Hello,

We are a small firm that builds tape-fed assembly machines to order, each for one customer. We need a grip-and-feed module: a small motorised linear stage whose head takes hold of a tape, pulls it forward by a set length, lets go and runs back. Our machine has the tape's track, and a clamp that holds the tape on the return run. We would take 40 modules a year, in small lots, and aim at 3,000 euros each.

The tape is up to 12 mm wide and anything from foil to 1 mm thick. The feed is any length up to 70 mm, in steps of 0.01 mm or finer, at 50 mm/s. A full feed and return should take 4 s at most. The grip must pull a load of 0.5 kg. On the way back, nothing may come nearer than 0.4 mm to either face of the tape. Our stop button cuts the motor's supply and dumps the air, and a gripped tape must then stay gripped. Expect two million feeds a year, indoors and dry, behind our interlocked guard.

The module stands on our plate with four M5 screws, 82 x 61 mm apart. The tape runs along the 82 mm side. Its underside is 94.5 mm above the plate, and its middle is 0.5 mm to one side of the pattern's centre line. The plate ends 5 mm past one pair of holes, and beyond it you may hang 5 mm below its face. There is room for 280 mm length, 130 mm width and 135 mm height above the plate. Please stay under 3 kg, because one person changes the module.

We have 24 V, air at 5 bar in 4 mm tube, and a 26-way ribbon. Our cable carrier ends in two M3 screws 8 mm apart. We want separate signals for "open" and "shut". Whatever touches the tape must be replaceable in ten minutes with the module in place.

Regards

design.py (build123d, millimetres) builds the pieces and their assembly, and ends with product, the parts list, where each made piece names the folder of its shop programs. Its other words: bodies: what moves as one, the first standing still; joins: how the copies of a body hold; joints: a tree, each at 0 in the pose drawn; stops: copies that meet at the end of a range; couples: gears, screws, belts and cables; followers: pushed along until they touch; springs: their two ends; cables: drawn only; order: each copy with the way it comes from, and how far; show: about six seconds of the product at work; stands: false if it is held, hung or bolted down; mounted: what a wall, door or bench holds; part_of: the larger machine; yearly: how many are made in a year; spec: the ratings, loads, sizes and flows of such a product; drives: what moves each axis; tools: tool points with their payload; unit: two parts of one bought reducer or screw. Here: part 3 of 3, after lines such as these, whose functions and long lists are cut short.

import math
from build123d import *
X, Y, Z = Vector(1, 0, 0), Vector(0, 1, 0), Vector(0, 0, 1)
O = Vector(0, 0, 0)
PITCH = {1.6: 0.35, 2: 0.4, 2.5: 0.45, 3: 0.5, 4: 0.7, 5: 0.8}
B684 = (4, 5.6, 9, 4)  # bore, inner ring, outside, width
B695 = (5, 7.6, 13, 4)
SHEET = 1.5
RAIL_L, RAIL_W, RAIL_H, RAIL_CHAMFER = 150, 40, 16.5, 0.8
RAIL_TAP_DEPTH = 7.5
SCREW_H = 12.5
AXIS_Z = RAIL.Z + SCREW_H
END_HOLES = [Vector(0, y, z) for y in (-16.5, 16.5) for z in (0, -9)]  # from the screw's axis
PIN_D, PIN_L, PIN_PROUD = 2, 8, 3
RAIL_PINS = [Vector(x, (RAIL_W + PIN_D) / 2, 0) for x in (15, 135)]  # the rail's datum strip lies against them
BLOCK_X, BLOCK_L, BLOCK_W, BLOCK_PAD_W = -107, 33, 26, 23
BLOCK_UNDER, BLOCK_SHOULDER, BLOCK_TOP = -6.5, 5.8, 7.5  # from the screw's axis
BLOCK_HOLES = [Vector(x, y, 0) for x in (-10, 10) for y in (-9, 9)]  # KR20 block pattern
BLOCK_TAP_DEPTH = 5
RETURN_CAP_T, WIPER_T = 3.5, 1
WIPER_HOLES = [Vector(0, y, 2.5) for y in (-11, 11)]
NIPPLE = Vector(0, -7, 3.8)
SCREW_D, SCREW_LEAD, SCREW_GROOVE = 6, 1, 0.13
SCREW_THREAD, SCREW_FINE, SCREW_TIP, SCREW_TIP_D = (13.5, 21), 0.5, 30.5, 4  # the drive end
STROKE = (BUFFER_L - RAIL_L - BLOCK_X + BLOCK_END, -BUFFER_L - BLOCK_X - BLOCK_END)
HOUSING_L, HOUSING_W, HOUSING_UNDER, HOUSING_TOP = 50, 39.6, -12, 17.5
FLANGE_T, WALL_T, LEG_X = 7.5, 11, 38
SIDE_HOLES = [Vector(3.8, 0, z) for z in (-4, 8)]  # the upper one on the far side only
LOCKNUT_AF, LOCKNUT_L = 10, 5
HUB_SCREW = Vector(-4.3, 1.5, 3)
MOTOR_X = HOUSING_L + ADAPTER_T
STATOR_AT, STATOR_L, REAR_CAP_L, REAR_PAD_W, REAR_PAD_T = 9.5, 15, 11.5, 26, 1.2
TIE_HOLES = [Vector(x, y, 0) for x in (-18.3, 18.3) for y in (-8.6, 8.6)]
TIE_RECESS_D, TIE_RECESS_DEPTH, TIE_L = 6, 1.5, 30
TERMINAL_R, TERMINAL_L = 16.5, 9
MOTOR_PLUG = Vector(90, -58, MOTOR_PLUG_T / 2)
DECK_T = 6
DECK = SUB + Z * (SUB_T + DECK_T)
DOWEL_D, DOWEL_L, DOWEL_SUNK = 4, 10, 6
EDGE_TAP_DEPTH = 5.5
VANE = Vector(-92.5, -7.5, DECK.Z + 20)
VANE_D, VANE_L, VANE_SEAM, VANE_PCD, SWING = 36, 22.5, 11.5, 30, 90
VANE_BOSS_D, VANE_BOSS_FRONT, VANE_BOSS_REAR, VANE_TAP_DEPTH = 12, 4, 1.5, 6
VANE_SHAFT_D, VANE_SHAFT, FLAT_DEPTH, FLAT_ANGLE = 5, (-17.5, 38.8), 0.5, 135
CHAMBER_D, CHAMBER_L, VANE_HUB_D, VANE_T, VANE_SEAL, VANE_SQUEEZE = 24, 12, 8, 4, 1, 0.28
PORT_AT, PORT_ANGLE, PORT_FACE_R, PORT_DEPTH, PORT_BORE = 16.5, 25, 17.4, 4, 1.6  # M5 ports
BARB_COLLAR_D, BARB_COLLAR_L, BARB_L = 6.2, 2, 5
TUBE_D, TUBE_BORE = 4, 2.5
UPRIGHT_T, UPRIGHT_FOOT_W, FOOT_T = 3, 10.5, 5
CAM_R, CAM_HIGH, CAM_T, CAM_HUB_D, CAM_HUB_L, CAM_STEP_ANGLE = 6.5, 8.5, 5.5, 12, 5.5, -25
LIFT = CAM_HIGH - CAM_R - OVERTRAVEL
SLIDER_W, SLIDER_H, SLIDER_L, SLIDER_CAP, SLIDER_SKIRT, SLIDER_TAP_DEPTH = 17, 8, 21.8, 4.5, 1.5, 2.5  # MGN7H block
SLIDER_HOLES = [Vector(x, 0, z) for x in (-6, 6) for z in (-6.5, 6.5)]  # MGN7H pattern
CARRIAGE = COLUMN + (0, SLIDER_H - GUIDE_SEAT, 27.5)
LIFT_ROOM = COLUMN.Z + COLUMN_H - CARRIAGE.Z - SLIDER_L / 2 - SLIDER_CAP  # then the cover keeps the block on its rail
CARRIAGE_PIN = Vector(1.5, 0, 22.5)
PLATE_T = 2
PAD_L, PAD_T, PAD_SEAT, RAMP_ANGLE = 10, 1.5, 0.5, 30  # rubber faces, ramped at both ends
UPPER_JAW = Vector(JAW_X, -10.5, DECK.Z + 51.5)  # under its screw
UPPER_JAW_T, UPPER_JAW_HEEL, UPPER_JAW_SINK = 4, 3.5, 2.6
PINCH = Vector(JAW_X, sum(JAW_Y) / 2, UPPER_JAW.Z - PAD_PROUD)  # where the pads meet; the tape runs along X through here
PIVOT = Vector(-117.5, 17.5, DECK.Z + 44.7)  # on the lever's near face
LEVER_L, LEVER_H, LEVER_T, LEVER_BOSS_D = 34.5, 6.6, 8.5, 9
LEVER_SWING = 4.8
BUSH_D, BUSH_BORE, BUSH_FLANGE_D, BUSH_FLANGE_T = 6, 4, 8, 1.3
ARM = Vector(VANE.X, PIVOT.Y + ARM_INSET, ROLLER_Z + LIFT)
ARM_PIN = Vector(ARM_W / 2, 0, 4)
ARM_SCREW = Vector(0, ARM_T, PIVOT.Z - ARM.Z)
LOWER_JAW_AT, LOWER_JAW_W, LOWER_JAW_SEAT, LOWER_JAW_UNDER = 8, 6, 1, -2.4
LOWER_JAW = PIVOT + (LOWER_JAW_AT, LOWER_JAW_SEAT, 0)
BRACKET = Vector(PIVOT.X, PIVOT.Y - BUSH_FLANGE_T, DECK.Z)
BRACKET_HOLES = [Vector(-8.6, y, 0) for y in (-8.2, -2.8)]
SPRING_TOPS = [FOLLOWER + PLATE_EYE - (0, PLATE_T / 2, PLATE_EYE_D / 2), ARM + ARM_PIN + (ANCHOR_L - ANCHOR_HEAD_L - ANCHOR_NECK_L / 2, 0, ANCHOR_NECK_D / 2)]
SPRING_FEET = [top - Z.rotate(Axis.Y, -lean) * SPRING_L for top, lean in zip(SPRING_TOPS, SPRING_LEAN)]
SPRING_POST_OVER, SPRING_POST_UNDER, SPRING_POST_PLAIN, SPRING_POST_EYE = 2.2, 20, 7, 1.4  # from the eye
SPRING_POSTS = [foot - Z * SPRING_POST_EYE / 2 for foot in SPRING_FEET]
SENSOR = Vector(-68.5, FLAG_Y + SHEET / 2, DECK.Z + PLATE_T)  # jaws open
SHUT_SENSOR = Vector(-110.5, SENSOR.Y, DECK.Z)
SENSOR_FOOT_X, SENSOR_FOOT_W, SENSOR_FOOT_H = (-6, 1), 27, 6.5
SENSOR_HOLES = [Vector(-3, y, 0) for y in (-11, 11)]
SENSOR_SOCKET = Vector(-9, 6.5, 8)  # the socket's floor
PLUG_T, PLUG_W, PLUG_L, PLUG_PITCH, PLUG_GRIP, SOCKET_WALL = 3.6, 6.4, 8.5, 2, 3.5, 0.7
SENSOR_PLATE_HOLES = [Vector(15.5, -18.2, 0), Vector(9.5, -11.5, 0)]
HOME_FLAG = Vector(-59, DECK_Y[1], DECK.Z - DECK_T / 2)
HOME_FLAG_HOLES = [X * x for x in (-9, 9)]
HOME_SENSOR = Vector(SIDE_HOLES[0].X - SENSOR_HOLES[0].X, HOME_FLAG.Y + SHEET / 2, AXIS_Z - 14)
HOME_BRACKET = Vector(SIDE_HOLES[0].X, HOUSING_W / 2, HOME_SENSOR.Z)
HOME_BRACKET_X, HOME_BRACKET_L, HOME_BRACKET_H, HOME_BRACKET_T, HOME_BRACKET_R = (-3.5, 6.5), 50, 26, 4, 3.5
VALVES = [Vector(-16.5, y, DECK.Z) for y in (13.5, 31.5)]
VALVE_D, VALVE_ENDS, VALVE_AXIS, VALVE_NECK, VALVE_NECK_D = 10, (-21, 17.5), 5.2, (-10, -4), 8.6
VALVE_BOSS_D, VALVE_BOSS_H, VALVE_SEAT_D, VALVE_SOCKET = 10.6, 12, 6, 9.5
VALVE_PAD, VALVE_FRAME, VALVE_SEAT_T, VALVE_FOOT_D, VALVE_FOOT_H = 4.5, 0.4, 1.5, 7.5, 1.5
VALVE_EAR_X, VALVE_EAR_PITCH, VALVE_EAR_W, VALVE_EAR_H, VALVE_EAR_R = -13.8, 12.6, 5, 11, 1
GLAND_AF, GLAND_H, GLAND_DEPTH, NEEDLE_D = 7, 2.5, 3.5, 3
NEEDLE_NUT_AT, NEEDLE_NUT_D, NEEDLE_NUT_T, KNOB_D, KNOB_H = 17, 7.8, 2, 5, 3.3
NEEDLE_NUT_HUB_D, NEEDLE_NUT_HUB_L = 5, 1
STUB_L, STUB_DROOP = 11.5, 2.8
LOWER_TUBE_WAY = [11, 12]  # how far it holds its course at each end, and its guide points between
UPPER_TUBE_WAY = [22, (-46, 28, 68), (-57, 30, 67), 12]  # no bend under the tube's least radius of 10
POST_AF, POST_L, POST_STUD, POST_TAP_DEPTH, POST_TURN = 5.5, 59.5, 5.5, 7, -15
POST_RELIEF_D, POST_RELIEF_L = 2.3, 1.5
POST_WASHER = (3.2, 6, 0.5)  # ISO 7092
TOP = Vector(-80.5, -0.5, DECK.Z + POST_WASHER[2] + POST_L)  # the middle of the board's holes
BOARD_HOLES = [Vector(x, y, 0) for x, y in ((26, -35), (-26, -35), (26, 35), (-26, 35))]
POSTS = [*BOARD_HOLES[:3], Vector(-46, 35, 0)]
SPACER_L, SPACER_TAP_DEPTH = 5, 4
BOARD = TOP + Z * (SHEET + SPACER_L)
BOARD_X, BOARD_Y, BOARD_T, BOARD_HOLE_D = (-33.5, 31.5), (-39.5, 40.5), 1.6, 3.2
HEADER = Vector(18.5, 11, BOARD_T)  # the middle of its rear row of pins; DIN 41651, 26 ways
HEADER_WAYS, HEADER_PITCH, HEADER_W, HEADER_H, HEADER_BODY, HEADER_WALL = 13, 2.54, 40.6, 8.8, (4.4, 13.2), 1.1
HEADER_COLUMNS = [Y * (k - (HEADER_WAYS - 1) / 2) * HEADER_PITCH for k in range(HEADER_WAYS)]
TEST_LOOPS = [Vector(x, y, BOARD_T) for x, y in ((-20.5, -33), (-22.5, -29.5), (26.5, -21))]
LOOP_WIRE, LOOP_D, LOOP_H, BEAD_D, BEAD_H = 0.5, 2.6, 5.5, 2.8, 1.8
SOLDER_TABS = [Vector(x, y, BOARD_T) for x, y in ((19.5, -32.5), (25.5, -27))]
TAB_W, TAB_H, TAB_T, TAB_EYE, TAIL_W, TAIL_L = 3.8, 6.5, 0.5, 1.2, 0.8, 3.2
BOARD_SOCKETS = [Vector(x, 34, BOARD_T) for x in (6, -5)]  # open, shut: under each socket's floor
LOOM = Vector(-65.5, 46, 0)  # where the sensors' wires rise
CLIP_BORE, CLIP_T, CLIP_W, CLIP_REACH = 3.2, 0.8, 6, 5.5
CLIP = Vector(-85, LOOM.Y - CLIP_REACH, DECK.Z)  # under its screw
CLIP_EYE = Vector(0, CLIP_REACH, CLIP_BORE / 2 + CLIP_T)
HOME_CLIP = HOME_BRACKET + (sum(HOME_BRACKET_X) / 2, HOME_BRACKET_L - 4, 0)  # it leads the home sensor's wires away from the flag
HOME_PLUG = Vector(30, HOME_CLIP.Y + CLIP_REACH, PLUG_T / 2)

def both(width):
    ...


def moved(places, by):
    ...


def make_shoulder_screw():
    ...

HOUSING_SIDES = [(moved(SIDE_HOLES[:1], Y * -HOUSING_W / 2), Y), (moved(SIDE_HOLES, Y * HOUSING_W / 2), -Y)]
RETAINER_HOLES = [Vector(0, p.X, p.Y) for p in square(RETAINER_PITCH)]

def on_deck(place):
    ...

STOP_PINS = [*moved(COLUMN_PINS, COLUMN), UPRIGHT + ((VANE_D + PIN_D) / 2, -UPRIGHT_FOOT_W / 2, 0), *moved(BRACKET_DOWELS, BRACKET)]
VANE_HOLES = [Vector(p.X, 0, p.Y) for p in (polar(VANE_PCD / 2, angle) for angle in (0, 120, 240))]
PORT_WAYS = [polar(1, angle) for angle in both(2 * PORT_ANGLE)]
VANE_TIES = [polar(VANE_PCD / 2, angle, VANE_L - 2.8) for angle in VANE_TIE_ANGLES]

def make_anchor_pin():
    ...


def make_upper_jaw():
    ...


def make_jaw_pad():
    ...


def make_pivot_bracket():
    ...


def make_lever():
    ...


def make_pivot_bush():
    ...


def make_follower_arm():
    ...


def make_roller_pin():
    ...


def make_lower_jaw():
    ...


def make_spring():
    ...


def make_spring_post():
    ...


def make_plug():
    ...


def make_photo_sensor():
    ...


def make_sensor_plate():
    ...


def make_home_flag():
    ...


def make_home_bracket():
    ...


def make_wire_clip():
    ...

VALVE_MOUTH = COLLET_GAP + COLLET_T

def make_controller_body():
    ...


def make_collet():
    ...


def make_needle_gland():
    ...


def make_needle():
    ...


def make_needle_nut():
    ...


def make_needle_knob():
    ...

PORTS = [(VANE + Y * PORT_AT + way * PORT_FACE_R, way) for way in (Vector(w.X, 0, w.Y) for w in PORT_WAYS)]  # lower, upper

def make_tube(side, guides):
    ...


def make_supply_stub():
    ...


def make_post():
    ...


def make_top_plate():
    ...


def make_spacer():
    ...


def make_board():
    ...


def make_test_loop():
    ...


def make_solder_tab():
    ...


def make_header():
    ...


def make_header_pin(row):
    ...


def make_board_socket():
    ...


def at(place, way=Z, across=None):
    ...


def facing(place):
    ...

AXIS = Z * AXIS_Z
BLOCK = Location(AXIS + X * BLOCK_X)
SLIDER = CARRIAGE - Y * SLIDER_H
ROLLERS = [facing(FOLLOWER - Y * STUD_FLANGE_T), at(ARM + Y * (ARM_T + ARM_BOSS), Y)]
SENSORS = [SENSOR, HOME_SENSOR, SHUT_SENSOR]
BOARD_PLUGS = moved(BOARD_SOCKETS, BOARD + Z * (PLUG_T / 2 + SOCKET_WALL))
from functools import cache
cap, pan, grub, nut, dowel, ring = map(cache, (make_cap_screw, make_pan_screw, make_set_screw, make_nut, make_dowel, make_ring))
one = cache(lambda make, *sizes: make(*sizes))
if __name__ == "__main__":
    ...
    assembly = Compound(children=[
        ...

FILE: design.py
        *[place * one(make_anchor_pin) for place in (facing(CARRIAGE + CARRIAGE_PIN), at(ARM + ARM_PIN, X))],  # Anchor pin
        at(UPPER_JAW) * make_upper_jaw(),  # Upper jaw-1
        at(UPPER_JAW + Z * (UPPER_JAW_T - UPPER_JAW_SINK)) * cap(2.5, 6),  # Upper jaw screw-1
        at(BRACKET) * make_pivot_bracket(),  # Pivot bracket-1
        *[at(BRACKET + p + Z * FOOT_T) * cap(2.5, 10) for p in BRACKET_HOLES],  # Bracket screw
        at(PIVOT) * make_lever(),  # Lever-1
        at(PIVOT, Y) * make_pivot_bush(),  # Pivot bush-1
        at(PIVOT - Y * BUSH_FLANGE_T, Y) * make_shoulder_screw(),  # Pivot screw-1
        at(ARM) * make_follower_arm(),  # Follower arm-1
        at(ARM + ARM_SCREW, Y) * cap(2.5, 6),  # Arm screw-1
        ROLLERS[1] * Pos(0, 0, B684[3]) * make_roller_pin(),  # Roller pin-1
        at(LOWER_JAW) * make_lower_jaw(),  # Lower jaw-1
        at(PIVOT + (LOWER_JAW_AT, LEVER_T, 0), Y) * cap(2.5, 12),  # Lower jaw screw-1
        *[at(PINCH - way * PAD_T, way, X) * one(make_jaw_pad) for way in (-Z, Z)],  # Jaw pad
        *[at(foot, top - foot, Y) * one(make_spring) for foot, top in zip(SPRING_FEET, SPRING_TOPS)],  # Spring
        *[at(eye) * one(make_spring_post) for eye in SPRING_POSTS],  # Spring post
        *[at(on_deck(eye)) * nut(3) for eye in SPRING_POSTS],  # Spring post nut
        at(SENSOR - Z * PLATE_T) * make_sensor_plate(),  # Sensor plate-1
        *[at(SENSOR + p) * pan(2, 5) for p in SENSOR_PLATE_HOLES],  # Sensor plate screw
        *[at(place) * one(make_photo_sensor) for place in SENSORS],  # Photo sensor
        *[at(place + p + Z * SENSOR_FOOT_H) * cap(2, 10) for place in SENSORS for p in SENSOR_HOLES],  # Sensor screw
        *[at(place + SENSOR_SOCKET) * one(make_plug) for place in SENSORS],  # Plug
        at(HOME_PLUG, -X, -Z) * one(make_plug),  # Plug-4
        *[at(place, Y, -Z) * one(make_plug) for place in BOARD_PLUGS],  # Plug
        *[at(place) * one(make_wire_clip) for place in (CLIP, HOME_CLIP)],  # Wire clip
        *[at(place + Z * 2 * CLIP_T) * cap(2.5, 6) for place in (CLIP, HOME_CLIP)],  # Clip screw
        facing(HOME_FLAG + Y * SHEET) * make_home_flag(),  # Home flag-1
        *[at(HOME_FLAG + p + Y * SHEET, Y) * pan(3, 6) for p in HOME_FLAG_HOLES],  # Home flag screw
        at(HOME_BRACKET) * make_home_bracket(),  # Home bracket-1
        *[at(AXIS + p + Y * (HOUSING_W / 2 + HOME_BRACKET_T), Y) * cap(2.5, 8) for p in SIDE_HOLES],  # Home bracket screw
        *[at(valve) * one(make_controller_body) for valve in VALVES],  # Controller body
        *[at(valve + (end, 0, VALVE_AXIS), way) * one(make_collet) for valve in VALVES for end, way in zip(VALVE_ENDS, (-X, X))],  # Collet
        *[at(valve + Z * VALVE_BOSS_H) * one(make_needle_gland) for valve in VALVES],  # Needle gland
        *[at(valve) * one(make_needle) for valve in VALVES],  # Needle
        *[at(valve + Z * (VALVE_AXIS - VALVE_SEAT_T / 2)) * ring(TUBE_BORE, VALVE_SEAT_D, VALVE_SEAT_T) for valve in VALVES],  # Check seal
        *[at(valve + Z * NEEDLE_NUT_AT) * one(make_needle_nut) for valve in VALVES],  # Needle nut
        *[at(valve + Z * (NEEDLE_NUT_AT + NEEDLE_NUT_T)) * one(make_needle_knob) for valve in VALVES],  # Needle knob
        *[at(valve + (VALVE_EAR_X, VALVE_EAR_PITCH / 2, VALVE_EAR_H)) * cap(2.5, 16) for valve in VALVES],  # Controller screw
        at(PORTS[0][0] + PORTS[0][1] * BARB_COLLAR_L) * make_tube(0, LOWER_TUBE_WAY),  # Lower tube-1
        at(PORTS[1][0] + PORTS[1][1] * BARB_COLLAR_L) * make_tube(1, UPPER_TUBE_WAY),  # Upper tube-1
        *[at(valve + (VALVE_ENDS[1] - VALVE_SOCKET, 0, VALVE_AXIS)) * one(make_supply_stub) for valve in VALVES],  # Supply stub
        *[at(on_deck(TOP + p)) * ring(*POST_WASHER) for p in POSTS],  # Post washer
        *[at(TOP + p - Z * POST_L) * Rot(0, 0, POST_TURN) * one(make_post) for p in POSTS],  # Post
        at(TOP) * make_top_plate(),  # Top plate-1
        at(TOP + POSTS[3] + Z * SHEET) * pan(3, 6),  # Top plate screw-1
        *[at(TOP + p + Z * SHEET) * Rot(0, 0, POST_TURN) * one(make_spacer) for p in BOARD_HOLES],  # Spacer
        at(BOARD) * make_board(),  # Board-1
        *[at(BOARD + p + Z * BOARD_T) * pan(3, 5) for p in BOARD_HOLES],  # Board screw
        at(TOP + BOARD_HOLES[3], -Z) * nut(3),  # Board nut-1
        at(BOARD + HEADER) * make_header(),  # Header-1
        *[at(BOARD + HEADER + column) * one(make_header_pin, 0) for column in HEADER_COLUMNS],  # Upper contact
        *[at(BOARD + HEADER + column) * one(make_header_pin, 1) for column in HEADER_COLUMNS],  # Lower contact
        *[at(BOARD + p) * one(make_board_socket) for p in BOARD_SOCKETS],  # Board socket
        *[at(BOARD + p) * one(make_test_loop) for p in TEST_LOOPS],  # Test loop
        *[at(BOARD + p) * ring(TAIL_W, BEAD_D, BEAD_H) for p in TEST_LOOPS],  # Loop base
        *[at(BOARD + p) * one(make_solder_tab) for p in SOLDER_TABS],  # Solder tab
    ])


# ======== Product
def copies(name, count=1):
    return [f"{name}-{k}" for k in range(1, count + 1)]


def made(material, finish, *names):
    return {name: {"folder": name.lower().replace(" ", "_").replace("-", "_"), "material": material, "finish": finish} for name in names}


def standard(size, *names, finish="stainless steel"):
    return {name: {"bought": size, "finish": finish} for name in names}


def unit(title, parts):
    """The parts of one bought unit: name: (copies, finish, material, grams each)."""
    return {name: {"bought": title, "finish": finish, "material": material, "grams": grams, **({"threads": THREADS[name]} if name in THREADS else {})}
            for name, (count, finish, material, grams) in parts.items()}


def all_of(*units):
    return [copy for parts in units for name, part in parts.items() for copy in copies(name, part[0])]


def threads(places, way, d, length, male=False, pitch=None):
    return [{"male": male, "d": d, "pitch": pitch or PITCH[d], "from": Vector(p), "to": Vector(p) + way * length} for p in places]


def put(names, way, travel):
    return {"put": [names] if isinstance(names, str) else names, "from": way, "travel": travel}


THREADS = {
    "Rail": threads(moved(END_HOLES, Z * SCREW_H), X, 3, RAIL_TAP_DEPTH) + threads(moved(END_HOLES, (RAIL_L, 0, SCREW_H)), -X, 3, RAIL_TAP_DEPTH),
    "Guide block": threads(moved(BLOCK_HOLES, Z * BLOCK_TOP), -Z, 3, BLOCK_TAP_DEPTH)
    + [t for side in (-1, 1) for t in threads(moved(WIPER_HOLES, X * side * BLOCK_L / 2), X * -side, 1.6, 4.2)],
    "Ball screw": threads([Z * SCREW_THREAD[0]], Z, 5, SCREW_THREAD[1] - SCREW_THREAD[0], True, SCREW_FINE),
    "Locknut": threads([O], Z, 5, LOCKNUT_L, False, SCREW_FINE) + threads([(0, LOCKNUT_AF / 2, LOCKNUT_L / 2)], -Y, 2.5, (LOCKNUT_AF - B695[0]) / 2),
    "Motor housing": threads(RETAINER_HOLES, X, 2.5, WALL_T) + [t for places, way in HOUSING_SIDES for t in threads(places, way, 2.5, EDGE_TAP_DEPTH)],
    "Housing screw": threads([O], -Z, 3, 13.3, True),
    "End screw": threads([O], -Z, 3, 10, True),
    "Retainer screw": threads([O], -Z, 2.5, 8, True),
    "Locknut set screw": threads([O], -Z, 2.5, 3, True),
    "Vane body": threads([(p.X, p.Z, 0) for p in VANE_HOLES], Z, 3, VANE_TAP_DEPTH) + threads([(p.X, p.Y, VANE_SEAM) for p in VANE_TIES], -Z, 2.5, 4.8),
    "Vane cover": [t for way in PORT_WAYS for t in threads([way * PORT_FACE_R + Z * PORT_AT], -way, 5, PORT_DEPTH)],
    "Vane shaft": threads([Z * VANE_SHAFT[1]], -Z, 2.5, 6.5),
    "Barb fitting": threads([O], -Z, 5, PORT_DEPTH - 0.6, True),
    "Lift block": threads(moved(SLIDER_HOLES, Y * SLIDER_H), -Y, 2, SLIDER_TAP_DEPTH),
    "Pivot screw": threads([O], -Z, 3, 6, True),
    "Screw hub": threads([HUB_SCREW - Y * 2], -Y, 1.6, 3.5),
    "Motor hub": threads([HUB_SCREW - Y * 2], -Y, 1.6, 3.5),
    "Hub screw": threads([O], -Z, 1.6, 5, True),
    "Wiper screw": threads([O], -Z, 1.6, 8, True),
    "Return cap": threads([NIPPLE + X * RETURN_CAP_T], -X, 3, RETURN_CAP_T),
    "Grease nipple": threads([O], -Z, 3, 3.5, True),
    "Motor front cap": threads(moved(TIE_HOLES, Z * STATOR_AT), -Z, 2, 6),
    "Tie screw": threads([Z * (8 - TIE_L)], -Z, 2, 8, True),
    "Vane tie screw": threads([O], -Z, 2.5, 12, True),
    "Needle": threads([Z * (VALVE_BOSS_H - 2)], Z, NEEDLE_D, NEEDLE_NUT_AT + NEEDLE_NUT_T + 2 - VALVE_BOSS_H, True),
    "Needle gland": threads([Z * GLAND_H], -Z, NEEDLE_D, GLAND_H + GLAND_DEPTH),
    "Needle nut": threads([Z * NEEDLE_NUT_T], -Z, NEEDLE_D, NEEDLE_NUT_T + NEEDLE_NUT_HUB_L),
    "Post": threads([Z * -POST_RELIEF_L], -Z, 3, POST_STUD - POST_RELIEF_L, True) + threads([Z * POST_L], -Z, 3, POST_TAP_DEPTH),
    "Spacer": threads([O], -Z, 3, POST_STUD, True) + threads([Z * SPACER_L], -Z, 3, SPACER_TAP_DEPTH),
    "Spring post": threads([Z * -SPRING_POST_PLAIN], -Z, 3, SPRING_POST_UNDER - SPRING_POST_PLAIN, True),
    "Deck": threads([on_deck(p) - DECK for p in (*moved(POSTS, TOP), *SPRING_POSTS)], -Z, 3, DECK_T),
}

STEEL, HARD, STAINLESS, ALLOY, BRASS, NYLON, NITRILE = "steel C45", "bearing steel 100Cr6", "stainless steel 304", "aluminium 6061-T6", "brass C360", "PA6", "rubber NBR"
NICKEL, BRIGHT, BLACK, BLACKENED, WHITE = "nickel", "stainless steel", "black paint", "blackened steel", "#e2e2ee plastic"

# The slide is sold complete: its maker aligns and dowels the housings, and preloads the bearing pair
SLIDE_FIXED = {"Rail": (1, BLACKENED, HARD, 405), "Motor housing": (1, "black anodised", ALLOY, 57), "End housing": (1, "black anodised", ALLOY, 10),
               "Housing screw": (4, BRIGHT, STAINLESS, 1.3), "End screw": (4, BRIGHT, STAINLESS, 1), "Housing dowel": (4, BRIGHT, HARD, 0.2),
               "Thrust bearing outer": (2, BRIGHT, HARD, 1.7), "End bearing outer": (1, BRIGHT, HARD, 0.7), "Retainer": (1, BLACKENED, STEEL, 5),
               "Retainer screw": (4, BLACKENED, STEEL, 0.6), "Buffer": (2, "black rubber", "TPU", 2.3)}
SLIDE_SCREW = {"Ball screw": (1, BRIGHT, HARD, 36), "Thrust bearing inner": (2, BRIGHT, HARD, 0.7), "End bearing inner": (1, BRIGHT, HARD, 0.3),
               "Bearing collar": (1, BLACKENED, STEEL, 0.7), "Locknut": (1, BLACKENED, STEEL, 2.5), "Locknut set screw": (1, "brass", BRASS, 0.1)}
SLIDE_BLOCK = {"Guide block": (1, BLACKENED, HARD, 78), "Return tube": (1, BRIGHT, STAINLESS, 0.1), "Ball circuit": (2, BRIGHT, HARD, 1.7),
               "Return cap": (2, "black plastic", "acetal (POM)", 1.2), "Wiper": (2, BLACKENED, STEEL, 1.5), "Wiper screw": (4, BLACKENED, STEEL, 0.2),
               "Grease nipple": (1, "brass", BRASS, 0.5)}
COUPLING = {"Screw hub": (1, "aluminium", ALLOY, 2.3), "Motor hub": (1, "aluminium", ALLOY, 2.2), "Coupling discs": (1, BRIGHT, STAINLESS, 1.6), "Hub screw": (2, BLACKENED, STEEL, 0.2)}

MOTOR_FIXED = {"Motor front cap": (1, BLACK, "aluminium A380", 28), "Stator": (1, BLACK, "electrical steel M400-50A", 86), "Winding": (10, "copper", "copper", 2.2),
               "Motor terminal": (1, WHITE, NYLON, 0.5), "Motor rear cap": (1, BLACK, "aluminium A380", 33), "Tie screw": (4, BLACKENED, STEEL, 0.8),
               "Motor bearing outer": (2, BRIGHT, HARD, 1.7), "Wave washer": (1, BLACKENED, "spring steel", 0.1)}
MOTOR_ROTOR = {"Motor shaft": (1, BRIGHT, "stainless steel 303", 11), "Rotor half": (2, "steel", "electrical steel M400-50A", 16), "Rotor magnet": (1, NICKEL, "NdFeB", 3.8),
               "Motor bearing inner": (2, BRIGHT, HARD, 0.7)}
VANE_FIXED = {"Vane body": (1, BLACK, ALLOY, 23), "Vane cover": (1, BLACK, ALLOY, 21), "Vane shoe": (1, "grey plastic", "acetal (POM)", 2.2),
              "Vane bush": (2, "bronze", "sintered bronze", 0.8), "Shaft seal": (2, "black rubber", NITRILE, 0.02), "Vane tie screw": (3, BLACKENED, STEEL, 0.7)}
VANE_ROTOR = {"Vane shaft": (1, BRIGHT, "stainless steel 303", 10.5), "Vane seal": (1, "black rubber", NITRILE, 0.4)}
LIFT_RAIL = {"Lift rail": (1, BRIGHT, "stainless steel 420", 9)}
LIFT_BLOCK = {"Lift block": (1, BRIGHT, "stainless steel 420", 14), "Lift block cap": (2, "black plastic", "acetal (POM)", 0.5)}
CONTROLLER = {"Controller body": (2, WHITE, "PBT-GF30", 4.5), "Collet": (4, WHITE, "acetal (POM)", 0.25), "Needle gland": (2, NICKEL, BRASS, 1.3), "Needle": (2, NICKEL, BRASS, 0.8),
              "Check seal": (2, "black rubber", NITRILE, 0.04), "Needle nut": (2, NICKEL, BRASS, 0.6), "Needle knob": (2, WHITE, "acetal (POM)", 0.06)}
HEADER_PARTS = {"Header": (1, "black plastic", "PBT-GF30", 2.2), "Upper contact": (HEADER_WAYS, "gold", BRASS, 0.07), "Lower contact": (HEADER_WAYS, "gold", BRASS, 0.05)}
TEST_POINT = {"Test loop": (3, "gold", "phosphor bronze", 0.04), "Loop base": (3, "black plastic", NYLON, 0.01)}

PIECES = {
    **made(STEEL, NICKEL, "Base plate", "Motor adapter", "Sub-plate", "Deck", "Upright", "Column", "Lift carriage", "Follower block", "Upper jaw",
           "Pivot bracket", "Lever", "Follower arm", "Lower jaw", "Home bracket"),
    **made("stainless steel 420", BRIGHT, "Cam"),
    **made("stainless steel 303", BRIGHT, "Roller stud", "Roller collar", "Roller pin", "Anchor pin", "Spring post"),
    **made(STAINLESS, BRIGHT, "Lift plate", "Shaft flag", "Sensor plate", "Home flag", "Top plate", "Spring"),
    **made(BRASS, NICKEL, "Post"),
    **made("phosphor bronze", "bronze", "Pivot bush"),
    **made("acetal (POM)", "#9c9ca6 plastic", "Column cover"),
    **made(NITRILE, "black rubber", "Jaw pad"),
    **made("FR4", "green plastic", "Board"),
    **unit("ball screw slide KR2001A, complete: rail 150, nut block, ball screw 6 x 1, both housings, support bearings, urethane buffers",
           SLIDE_FIXED | SLIDE_SCREW | SLIDE_BLOCK),
    **unit("clamping disc coupling 13 x 21, bores 4 and 5, 0.35 N m", COUPLING),
    **unit("five-phase stepper motor, 42 mm frame, 0.72 deg, 0.75 A, 0.18 N m", MOTOR_FIXED | MOTOR_ROTOR),
    **unit("pneumatic vane actuator, double shaft with a squared and tapped rear end, 90 deg, 0.3 N m at 5 bar", VANE_FIXED | VANE_ROTOR),
    **unit("miniature linear ball guide MGN7H, rail 40 long", LIFT_RAIL | LIFT_BLOCK),
    **unit("inline speed controller, meter-out, for 4 mm tube", CONTROLLER),
    **unit("shoulder screw 4 x 10, ground, M3", {"Pivot screw": (1, BRIGHT, "alloy steel 42CrMo4", 2)}),
    **unit("hexagon spacer M3 x 5, male and female", {"Spacer": (4, NICKEL, BRASS, 1.1)}),
    **unit("small washer ISO 7092 M3", {"Post washer": (4, BRIGHT, STAINLESS, 0.08)}),
    **unit("wide washer ISO 7093 M2.5", {"Flag washer": (1, BRIGHT, STAINLESS, 0.3)}),
    **unit("barb fitting M5 with gasket, for 4 x 2.5 tube", {"Barb fitting": (2, NICKEL, BRASS, 1.1)}),
    **unit("slotted photo sensor 5 to 24 V 15 mA, NPN, on when dark, with socket", {"Photo sensor": (3, "black plastic", "PBT-GF30", 3)}),
    **unit("nylon P-clip for a 3.2 mm bundle", {"Wire clip": (2, WHITE, NYLON, 0.15)}),
    **unit("keyed crimp plug, 3 ways, 2 mm pitch, 2 A", {"Plug": (6, WHITE, NYLON, 0.3)}),
    **unit("keyed crimp plug, 5 ways, 2 mm pitch, 2 A", {"Motor plug": (1, WHITE, NYLON, 0.5)}),
    **unit("keyed board socket, 3 ways, 2 mm pitch, side entry", {"Board socket": (2, WHITE, NYLON, 0.2)}),
    **unit("shrouded header, 26 ways, 2.54 mm pitch, right angle", HEADER_PARTS),
    **unit("gold-plated test loop on a base", TEST_POINT),
    **unit("gold-plated solder tab, 3.8 wide", {"Solder tab": (2, "gold", "brass C260", 0.1)}),
    **{name: {"bought": "polyurethane tube 4 x 2.5", "finish": "black rubber", "material": "TPU", "grams": grams, "flexible": True, "tube": TUBE_D}
       for name, grams in (("Lower tube", 0.4), ("Upper tube", 0.7), ("Supply stub", 0.2))},
    **standard("BEARING 684", "Roller inner", "Roller"),
    **standard("ISO4762 M2x6", "Lift rail screw"),
    **standard("ISO4762 M2x10", "Sensor screw"),
    **standard("ISO4762 M2x12", "Carriage screw"),
    **standard("ISO4762 M2.5x6", "Flag screw", "Upper jaw screw", "Arm screw", "Clip screw"),
    **standard("ISO4762 M2.5x8", "Home bracket screw", finish=BLACKENED),
    **standard("ISO4762 M2.5x10", "Bracket screw"),
    **standard("ISO4762 M2.5x12", "Lower jaw screw"),
    **standard("ISO4762 M2.5x16", "Column screw", "Controller screw"),
    **standard("ISO4762 M3x6", "Plate screw"),
    **standard("ISO4762 M3x8", "Rail screw", "Motor screw", "Deck screw", "Actuator screw"),
    **standard("ISO4762 M3x10", "Block screw", "Upright screw"),
    **standard("ISO4762 M3x16", "Adapter screw"),
    **standard("ISO7045 M2x5", "Cover screw", "Sensor plate screw"),
    **standard("ISO7045 M3x6", "Home flag screw", "Top plate screw"),
    **standard("ISO7045 M3x5", "Board screw"),
    **standard("ISO4026 M3x4", "Cam set screw"),
    **standard("ISO7089 M2.5", "Column washer"),
    **standard("ISO7089 M5", "Cam washer"),
    **standard("ISO4032 M3", "Spring post nut", "Board nut"),
    **standard("ISO4032 M4", "Roller nut"),
    **standard(f"ISO2338 {DOWEL_D}x{DOWEL_L}", "Dowel"),
    **standard(f"ISO2338 {PIN_D}x{PIN_L}", "Locating pin"),
}
for planned in ("Post", "Spring post", "Deck"):
    PIECES[planned]["threads"] = THREADS[planned]

HEAD = [*all_of(SLIDE_BLOCK, VANE_FIXED, LIFT_RAIL, CONTROLLER, HEADER_PARTS, TEST_POINT),
        *[copy for name, count in {
            "Sub-plate": 1, "Block screw": 4, "Dowel": 2, "Deck": 1, "Deck screw": 4, "Locating pin": len(STOP_PINS), "Upright": 1, "Upright screw": 2, "Actuator screw": 3,
            "Barb fitting": 2, "Column": 1, "Column washer": 2, "Column screw": 2, "Column cover": 1, "Cover screw": 2, "Lift rail screw": 3, "Pivot bracket": 1, "Bracket screw": 2,
            "Pivot screw": 1, "Spring": 2, "Spring post": 2, "Spring post nut": 2, "Sensor plate": 1, "Sensor plate screw": 2, "Photo sensor": 1, "Sensor screw": 2,
            "Plug": 1, "Wire clip": 1, "Clip screw": 1, "Home flag": 1, "Home flag screw": 2, "Controller screw": 2, "Lower tube": 1, "Upper tube": 1, "Supply stub": 2, "Post washer": 4, "Post": 4, "Top plate": 1,
            "Top plate screw": 1, "Spacer": 4, "Board": 1, "Board screw": 4, "Board nut": 1, "Board socket": 2, "Solder tab": 2}.items() for copy in copies(name, count)],
        "Photo sensor-3", "Sensor screw-5", "Sensor screw-6", "Plug-3", "Plug-5", "Plug-6"]
DECK_PINS = copies("Locating pin", len(STOP_PINS))
BASE_PINS = copies("Locating pin", len(STOP_PINS + RAIL_PINS))[len(STOP_PINS):]


def motor_lead(k, colour):
    start = Vector(MOTOR_X + STATOR_AT + STATOR_L + 4 + 1.1 * k, -TERMINAL_R, AXIS_Z + (1.6 if k % 2 else 0))
    end = MOTOR_PLUG + X * (k - 2) * PLUG_PITCH
    return {"d": 1.3, "finish": f"{colour} plastic", "through": [
        ["frame", start, -Y], ["frame", start + (0, -3, 0), -Y], ["frame", start + (0.3 * k - 0.4, -8.5, -6), (-0.1, -0.3, -1)],
        ["frame", (start.X + 0.3 * k - 1, -35, 6), (0, -1, -1)], ["frame", end + Y * 8, -Y], ["frame", end, -Y]]}


def vane_sensor_wire(shut, k, colour):
    """From a jaw sensor through the clip and up to the board; the two sensors' wires lie in two layers."""
    top, plug, layer = (SHUT_SENSOR if shut else SENSOR) + SENSOR_SOCKET + (0, k * PLUG_PITCH, PLUG_L), BOARD_PLUGS[shut] - X * k * PLUG_PITCH, shut - 0.5
    riser, eye = LOOM + (layer, k, 0), CLIP + CLIP_EYE + (0, k, -layer)
    to_clip = ([["head", top + (4, 2, 4), (1, 0.5, 0)], ["head", eye + (-24, 0, 9), (0.6, 0, -1)], ["head", eye - X * 12, X]] if shut
               else [["head", top + (-3, 0, 3), -X], ["head", eye + (-9, -1, 6), (0, 0.3, -1)]])
    return {"d": 0.8, "finish": f"{colour} plastic", "through": [
        ["head", top, Z], *to_clip, *[["head", eye + X * x, X] for x in both(CLIP_W)], ["head", riser + (-5, 0, eye.Z), X], ["head", riser + Z * (eye.Z + 5), Z],
        ["head", riser + Z * (TOP.Z - 8), Z], ["head", plug + (0, PLUG_L + 4 + k + 4 * shut, -4), Z], ["head", plug + Y * PLUG_L, -Y]]}


def home_sensor_wire(k, colour):
    top, eye = HOME_SENSOR + SENSOR_SOCKET + (0, k * PLUG_PITCH, PLUG_L), HOME_CLIP + CLIP_EYE - Y * k
    return {"d": 0.8, "finish": f"{colour} plastic", "through": [
        ["frame", top, Z], ["frame", top + (0, 5 - k * PLUG_PITCH, 4 - k), Y], ["frame", eye + (-8, -2, 7), (0, 0.3, -1)],
        *[["frame", eye + X * x, X] for x in both(CLIP_W)], ["frame", HOME_PLUG - (PLUG_L, k * PLUG_PITCH, 0), X]]}


SENSOR_CORES = ((-1, "brown"), (0, "black"), (1, "blue"))

product = {
    "name": "Linear stage grip-and-feed module",
    # The host has the tape's track at both ends of the stroke, and the clamp that holds the tape while the open jaws run back
    "part_of": "tape-fed assembly machine",
    "yearly": 40,
    "pieces": PIECES,
    "bodies": {
        "frame": ["Base plate-1"],
        "head": HEAD,
        "screw": all_of(SLIDE_SCREW, COUPLING, MOTOR_ROTOR),
        "cam shaft": [*all_of(VANE_ROTOR), *copies("Cam", 2), *copies("Cam set screw", 2), "Cam washer-1", "Shaft flag-1", "Flag washer-1", "Flag screw-1"],
        "lift": [*all_of(LIFT_BLOCK), "Lift carriage-1", *copies("Carriage screw", 4), "Lift plate-1", *copies("Plate screw", 4), "Follower block-1", "Roller stud-1",
                 "Roller inner-1", "Roller collar-1", "Roller nut-1", "Anchor pin-1", "Upper jaw-1", "Upper jaw screw-1", "Jaw pad-1"],
        "lever": ["Lever-1", "Pivot bush-1", "Follower arm-1", "Arm screw-1", "Roller pin-1", "Roller inner-2", "Anchor pin-2", "Lower jaw-1", "Lower jaw screw-1", "Jaw pad-2"],
        "lift roller": ["Roller-1"],
        "lever roller": ["Roller-2"],
    },
    "joins": [
        *[[part, seat, "press"] for part, seat in (
            ("Dowel-1", "Sub-plate-1"), ("Dowel-2", "Sub-plate-1"),
            ("End bearing inner-1", "Ball screw-1"),  # a k5 journal, drawn size on size
            ("Roller stud-1", "Follower block-1"), ("Roller pin-1", "Follower arm-1"), ("Pivot bush-1", "Lever-1"),
            ("Lower tube-1", "Barb fitting-1"), ("Upper tube-1", "Barb fitting-2"),
            # Held by their contacts and a friction lock
            *zip(copies("Plug", 3), copies("Photo sensor", 3)), ("Plug-5", "Board socket-1"), ("Plug-6", "Board socket-2"),
            # Held by the collets' claws, and freed by a push on the collet
            ("Lower tube-1", "Collet-1"), ("Upper tube-1", "Collet-3"), ("Supply stub-1", "Collet-2"), ("Supply stub-2", "Collet-4"),
            # The controllers come assembled, with collets that slide and needles that are set by hand and locked
            *[(f"Collet-{k + 1}", f"Controller body-{k // 2 + 1}") for k in range(4)],
            *[(f"{part}-{k}", f"{seat}-{k}") for k in (1, 2) for part, seat in (("Check seal", "Controller body"), ("Needle gland", "Controller body"), ("Needle knob", "Needle"))])],
        ["Anchor pin-1", "Lift carriage-1", "glue"], ["Anchor pin-2", "Follower arm-1", "glue"],  # retaining compound; their necks would not bear a press
        *[[pin, "Deck-1", "glue"] for pin in DECK_PINS], *[[pin, "Base plate-1", "glue"] for pin in BASE_PINS],  # retaining compound
        ["Jaw pad-1", "Upper jaw-1", "glue"], ["Jaw pad-2", "Lower jaw-1", "glue"],  # cyanoacrylate; the seats' walls take the tape's pull
        ["Screw hub-1", "Ball screw-1", "clamp"], ["Motor hub-1", "Motor shaft-1", "clamp"],
        *[[part, "Board-1", "solder"] for part in (*copies("Test loop", 3), *copies("Solder tab", 2))],
        *[[part, "Board-1", "solder"] for part in ("Header-1", *copies("Board socket", 2))],  # it is their contacts that are soldered, not the shells
    ],
    "joints": [
        {"name": "slide", "type": "slide", "on": "frame", "moves": "head", "at": BLOCK.position, "axis": X, "range": STROKE},
        {"name": "screw", "type": "hinge", "on": "frame", "moves": "screw", "at": AXIS, "axis": X},
        {"name": "vane", "type": "hinge", "on": "head", "moves": "cam shaft", "at": VANE, "axis": Y, "range": [0, SWING]},
        {"name": "lift", "type": "slide", "on": "head", "moves": "lift", "at": SLIDER, "axis": Z, "range": [0, LIFT_ROOM]},
        {"name": "lever", "type": "hinge", "on": "head", "moves": "lever", "at": PIVOT, "axis": Y, "range": [0, LEVER_SWING]},  # what its cam gives; a finger can raise it further
        {"name": "lift roller", "type": "hinge", "on": "lift", "moves": "lift roller", "at": ROLLERS[0].position, "axis": Y},
        {"name": "lever roller", "type": "hinge", "on": "lever", "moves": "lever roller", "at": ROLLERS[1].position, "axis": Y},
    ],
    "stops": [
        {"joint": "slide", "at": STROKE[0], "between": ["Wiper-2", "Buffer-2"]},
        {"joint": "slide", "at": STROKE[1], "between": ["Wiper-1", "Buffer-1"]},
        *[{"joint": "vane", "at": end, "between": ["Vane seal-1", "Vane shoe-1"]} for end in (0, SWING)],
        {"joint": "lift", "at": 0, "between": ["Jaw pad-1", "Jaw pad-2"]},
        {"joint": "lift", "at": LIFT_ROOM, "between": ["Lift block cap-2", "Column cover-1"]},
    ],
    "couples": [
        {"follows": "screw", "drive": "slide", "ratio": -360 / SCREW_LEAD, "between": ["Ball screw-1", "Guide block-1"], "unit": True},
        *[{"follows": f"{body} roller", "drive": "vane", "ratio": -CAM_HIGH / (B684[2] / 2), "between": [f"Roller-{k}", f"Cam-{k}"], "friction": True}
          for k, body in ((1, "lift"), (2, "lever"))],
    ],
    "followers": [{"joint": "lift", "between": ["Roller-1", "Cam-1"], "toward": -1}, {"joint": "lever", "between": ["Roller-2", "Cam-2"], "toward": 1}],
    "springs": [{"copy": f"Spring-{k + 1}", "from": ["head", SPRING_FEET[k]], "to": [body, SPRING_TOPS[k]]} for k, body in enumerate(("lift", "lever"))],
    "drives": [
        # 0.05 N m at speed and 0.1 N m at the driver's current limit, through a 1 mm lead at 90 %
        {"joint": "slide", "by": ["Stator-1", "Rotor half-1"], "rated": 280, "peak": 560, "speed": 50, "brake": False},
        # A vane 12 long between diameters 8 and 24 gives 0.38 N m at 5 bar, less the seals' drag
        {"joint": "vane", "by": ["Vane body-1", "Vane shaft-1"], "rated": 0.24, "peak": 0.3, "speed": 450, "brake": False},
    ],
    # Two rubber faces at a friction of 0.6 under a pinch of 10 N hold 12 N along the tape, 2.4 times the payload's weight
    "tools": [{"on": "Lower jaw-1", "at": PINCH, "payload_kg": 0.5}],
    # The module has no guard of its own: it runs behind the host's interlocked one.
    # Supplies, all from the host's cabinet, whose stop button cuts the driver and dumps the air:
    #   24 V 1.4 A  five-phase driver, limited to 0.42 of the motor's 0.75 A a phase -> Motor plug (2 A) -> five AWG 24 leads -> the windings' terminal strip
    #   24 V 0
    #   5 V 6 mA    the Board's regulator -> a Schmitt trigger and a transistor for each sensor -> Header pins 5 (open) and 7 (shut);
    #               in mid-swing, or with its sensor dead or unplugged, a pin stays off
    #   24 V 15 mA  host's home input -> Plug-4 -> three wires
    #   air, 5 bar  host's 5/2 valve -> Supply stubs -> speed controllers -> tubes -> the vane's two chambers
    # The ribbon to the Header and the two hoses cross the slide in the host's cable carrier, whose clamp is screwed to the Deck's CARRIER_HOLES.
    "cables": [
        *[motor_lead(k, colour) for k, colour in enumerate(("#1a5fb4", "#12a888", "black", "#e0457b", "#ee8050"))],
        *[vane_sensor_wire(shut, *core) for shut in (False, True) for core in SENSOR_CORES],
        *[home_sensor_wire(*core) for core in SENSOR_CORES],
    ],
    "order": [
        {"put": ["Base plate-1"]},
        put(BASE_PINS, Z, 15),
        put(all_of(SLIDE_FIXED, SLIDE_SCREW, SLIDE_BLOCK), Z, 30),
        put(copies("Rail screw", 6), Z, 30),
        put(all_of(COUPLING), X, 35),
        put("Motor adapter-1", X, 15),
        {"put": ["Adapter screw-1", "Adapter screw-2"], "path": [X * -18, Y * -15]},
        {"put": ["Adapter screw-3", "Adapter screw-4"], "path": [X * -18, Y * 15]},
        put(all_of(MOTOR_FIXED, MOTOR_ROTOR), X, 30),
        put(copies("Motor screw", 4), X, 50),  # then the motor hub is clamped, through the hole in the housing's far side
        put("Motor plug-1", -Y, 20),
        put("Home bracket-1", Y, 20),
        put(copies("Home bracket screw", 2), Y, 50),
        put("Photo sensor-2", Z, 40),
        put(["Sensor screw-3", "Sensor screw-4"], Z, 40),
        put(["Plug-2", "Plug-4"], Z, 40),
        put("Wire clip-2", Z, 40),
        put("Clip screw-2", Z, 40),
        {"group": "sub-plate", "steps": [{"put": ["Sub-plate-1"]}, put(copies("Dowel", 2), Z, 15)]},
        put("@sub-plate", Z, 20),
        put(copies("Block screw", 4), Z, 25),
        {"group": "deck", "steps": [{"put": ["Deck-1"]}, put(DECK_PINS, Z, 15)]},
        put("@deck", Z, 20),
        put(copies("Deck screw", 4), Z, 20),
        put("Home flag-1", Y, 20),
        put(copies("Home flag screw", 2), Y, 20),
        put("Upright-1", Z, 20),
        put(copies("Upright screw", 2), Z, 50),
        put(all_of(VANE_FIXED, VANE_ROTOR), Y, 80),
        put(copies("Actuator screw", 3), -Y, 40),
        *[put(f"Barb fitting-{k + 1}", way, 12) for k, (port, way) in enumerate(PORTS)],
        put("Cam-1", -Y, 30),
        put("Cam set screw-1", (-1, 0, 1), 25),
        put("Cam-2", Y, 30),
        put("Cam washer-1", Y, 25),
        put("Shaft flag-1", Y, 25),
        put("Flag washer-1", Y, 25),
        put("Flag screw-1", Y, 25),
        put("Cam set screw-2", (-1, 0, 1), 25),  # with the rear cam drawn back against its washer
        put("Photo sensor-3", -X, 30),
        put(["Sensor screw-5", "Sensor screw-6"], Z, 50),
        {"group": "lift", "steps": [
            {"put": ["Column-1"]},
            put(all_of(LIFT_RAIL), Y, 15),
            put(copies("Lift rail screw", 3), Y, 20),
            put(all_of(LIFT_BLOCK), Z, 35),
            {"group": "carriage", "steps": [{"put": ["Lift carriage-1"]}, put("Anchor pin-1", -Y, 10)]},
            put("@carriage", Y, 20),
            put(copies("Carriage screw", 4), Y, 20),
            put("Lift plate-1", -Y, 30),
            put(["Plate screw-1", "Plate screw-2"], -Y, 30),
            {"group": "follower", "steps": [
                {"put": ["Follower block-1"]},
                put("Roller stud-1", -Y, 10),
                put(["Roller inner-1", "Roller-1"], -Y, 20),
                put("Roller collar-1", -Y, 20),
                put("Roller nut-1", -Y, 20)]},
            put("@follower", -Z, 20),  # up against the carriage's arm
            put(["Plate screw-3", "Plate screw-4"], -Y, 30)]},
        put("@lift", Z, 60),
        put(copies("Column washer", 2), Z, 60),
        put(copies("Column screw", 2), Z, 60),
        put("Column cover-1", -Y, 25),
        put(copies("Cover screw", 2), -X, 15),
        put("Pivot bracket-1", Z, 60),
        put(copies("Bracket screw", 2), Z, 60),
        {"group": "lever", "steps": [
            {"put": ["Lever-1"]},
            put("Pivot bush-1", -Y, 15),
            {"group": "arm", "steps": [
                {"put": ["Follower arm-1"]},
                put("Anchor pin-2", X, 10),
                put(["Roller inner-2", "Roller-2"], Y, 10),
                put("Roller pin-1", Y, 15)]},
            put("@arm", -Z, 20),  # up to its shoulder
            put("Arm screw-1", Y, 15),
            {"group": "lower jaw", "steps": [{"put": ["Lower jaw-1"]}, put("Jaw pad-2", Z, 10)]},
            put("@lower jaw", Z, 15),
            put("Lower jaw screw-1", Y, 20)]},
        put("@lever", Z, 35),
        put("Pivot screw-1", Y, 40),
        {"group": "upper jaw", "steps": [{"put": ["Upper jaw-1"]}, put("Jaw pad-1", -Z, 10)]},
        put("@upper jaw", Z, 15),
        put("Upper jaw screw-1", Z, 15),
        *[step for k in (1, 2) for step in (
            {"group": f"spring post {k}", "steps": [{"put": [f"Spring post-{k}"]}, put(f"Spring post nut-{k}", -Z, 15)]},
            put(f"@spring post {k}", Z, 12))],
        put(copies("Spring", 2), X, 20),  # each is hooked in above and stretched down to its post
        put("Sensor plate-1", Z, 60),
        put(copies("Sensor plate screw", 2), Z, 60),
        put("Photo sensor-1", Z, 60),
        put(copies("Sensor screw", 2), Z, 50),
        put(["Plug-1", "Plug-3"], Z, 50),
        put("Wire clip-1", Z, 50),  # it is opened round the wires first, and is drawn shut
        put("Clip screw-1", Z, 50),
        put(all_of(CONTROLLER), Z, 30),
        put(copies("Controller screw", 2), Z, 30),
        {"put": ["Lower tube-1", "Upper tube-1"], "from": X, "travel": 8},  # each is pushed on its barb and bent into its collet
        put(copies("Supply stub", 2), X, 20),
        put(copies("Post washer", 4), Z, 70),
        put(copies("Post", 4), Z, 70),
        put("Top plate-1", Z, 15),
        put("Top plate screw-1", Z, 15),
        put(copies("Spacer", 4), Z, 15),
        put("Board nut-1", -Z, 8),
        {"group": "board", "steps": [
            {"put": ["Board-1"]},
            put(all_of(HEADER_PARTS), Z, 15),
            put(all_of(TEST_POINT), Z, 15),
            put([*copies("Board socket", 2), *copies("Solder tab", 2)], Z, 15)]},
        put("@board", Z, 15),
        put(copies("Board screw", 4), Z, 25),
        put(["Plug-5", "Plug-6"], Y, 15),
    ],
    "show": [
        {"move": {"vane": SWING}, "seconds": 0.5},
        {"move": {"slide": STROKE[0] + 2}, "seconds": 0.5},
        {"move": {"vane": 0}, "seconds": 0.5},
        {"move": {"slide": STROKE[1] - 2}, "seconds": 2},
        {"move": {"vane": SWING}, "seconds": 0.5},
        {"move": {"slide": 0}, "seconds": 1.8},
        {"move": {"vane": 0}, "seconds": 0.5},
    ],
    "stands": False,
    "mounted": ["Base plate-1"],
    "spec": {
        "grams": 2400,
        "size": [250, None, 125],
        "volts": 24,
        "work": [{"drive": "vane", "by": "fluid", "out": "lift", "travel": LIFT, "newtons": 13, "rated": 240}],
        "flows": [{"of": "air", "bar": 5, "in": valve + (VALVE_ENDS[1] + VALVE_MOUTH + STUB_L - 1, 0, VALVE_AXIS - STUB_DROOP + 0.3), "out": port - way * (PORT_FACE_R - CHAMBER_D / 2)}
                  for valve, (port, way) in zip(VALVES, PORTS)],
    },
}
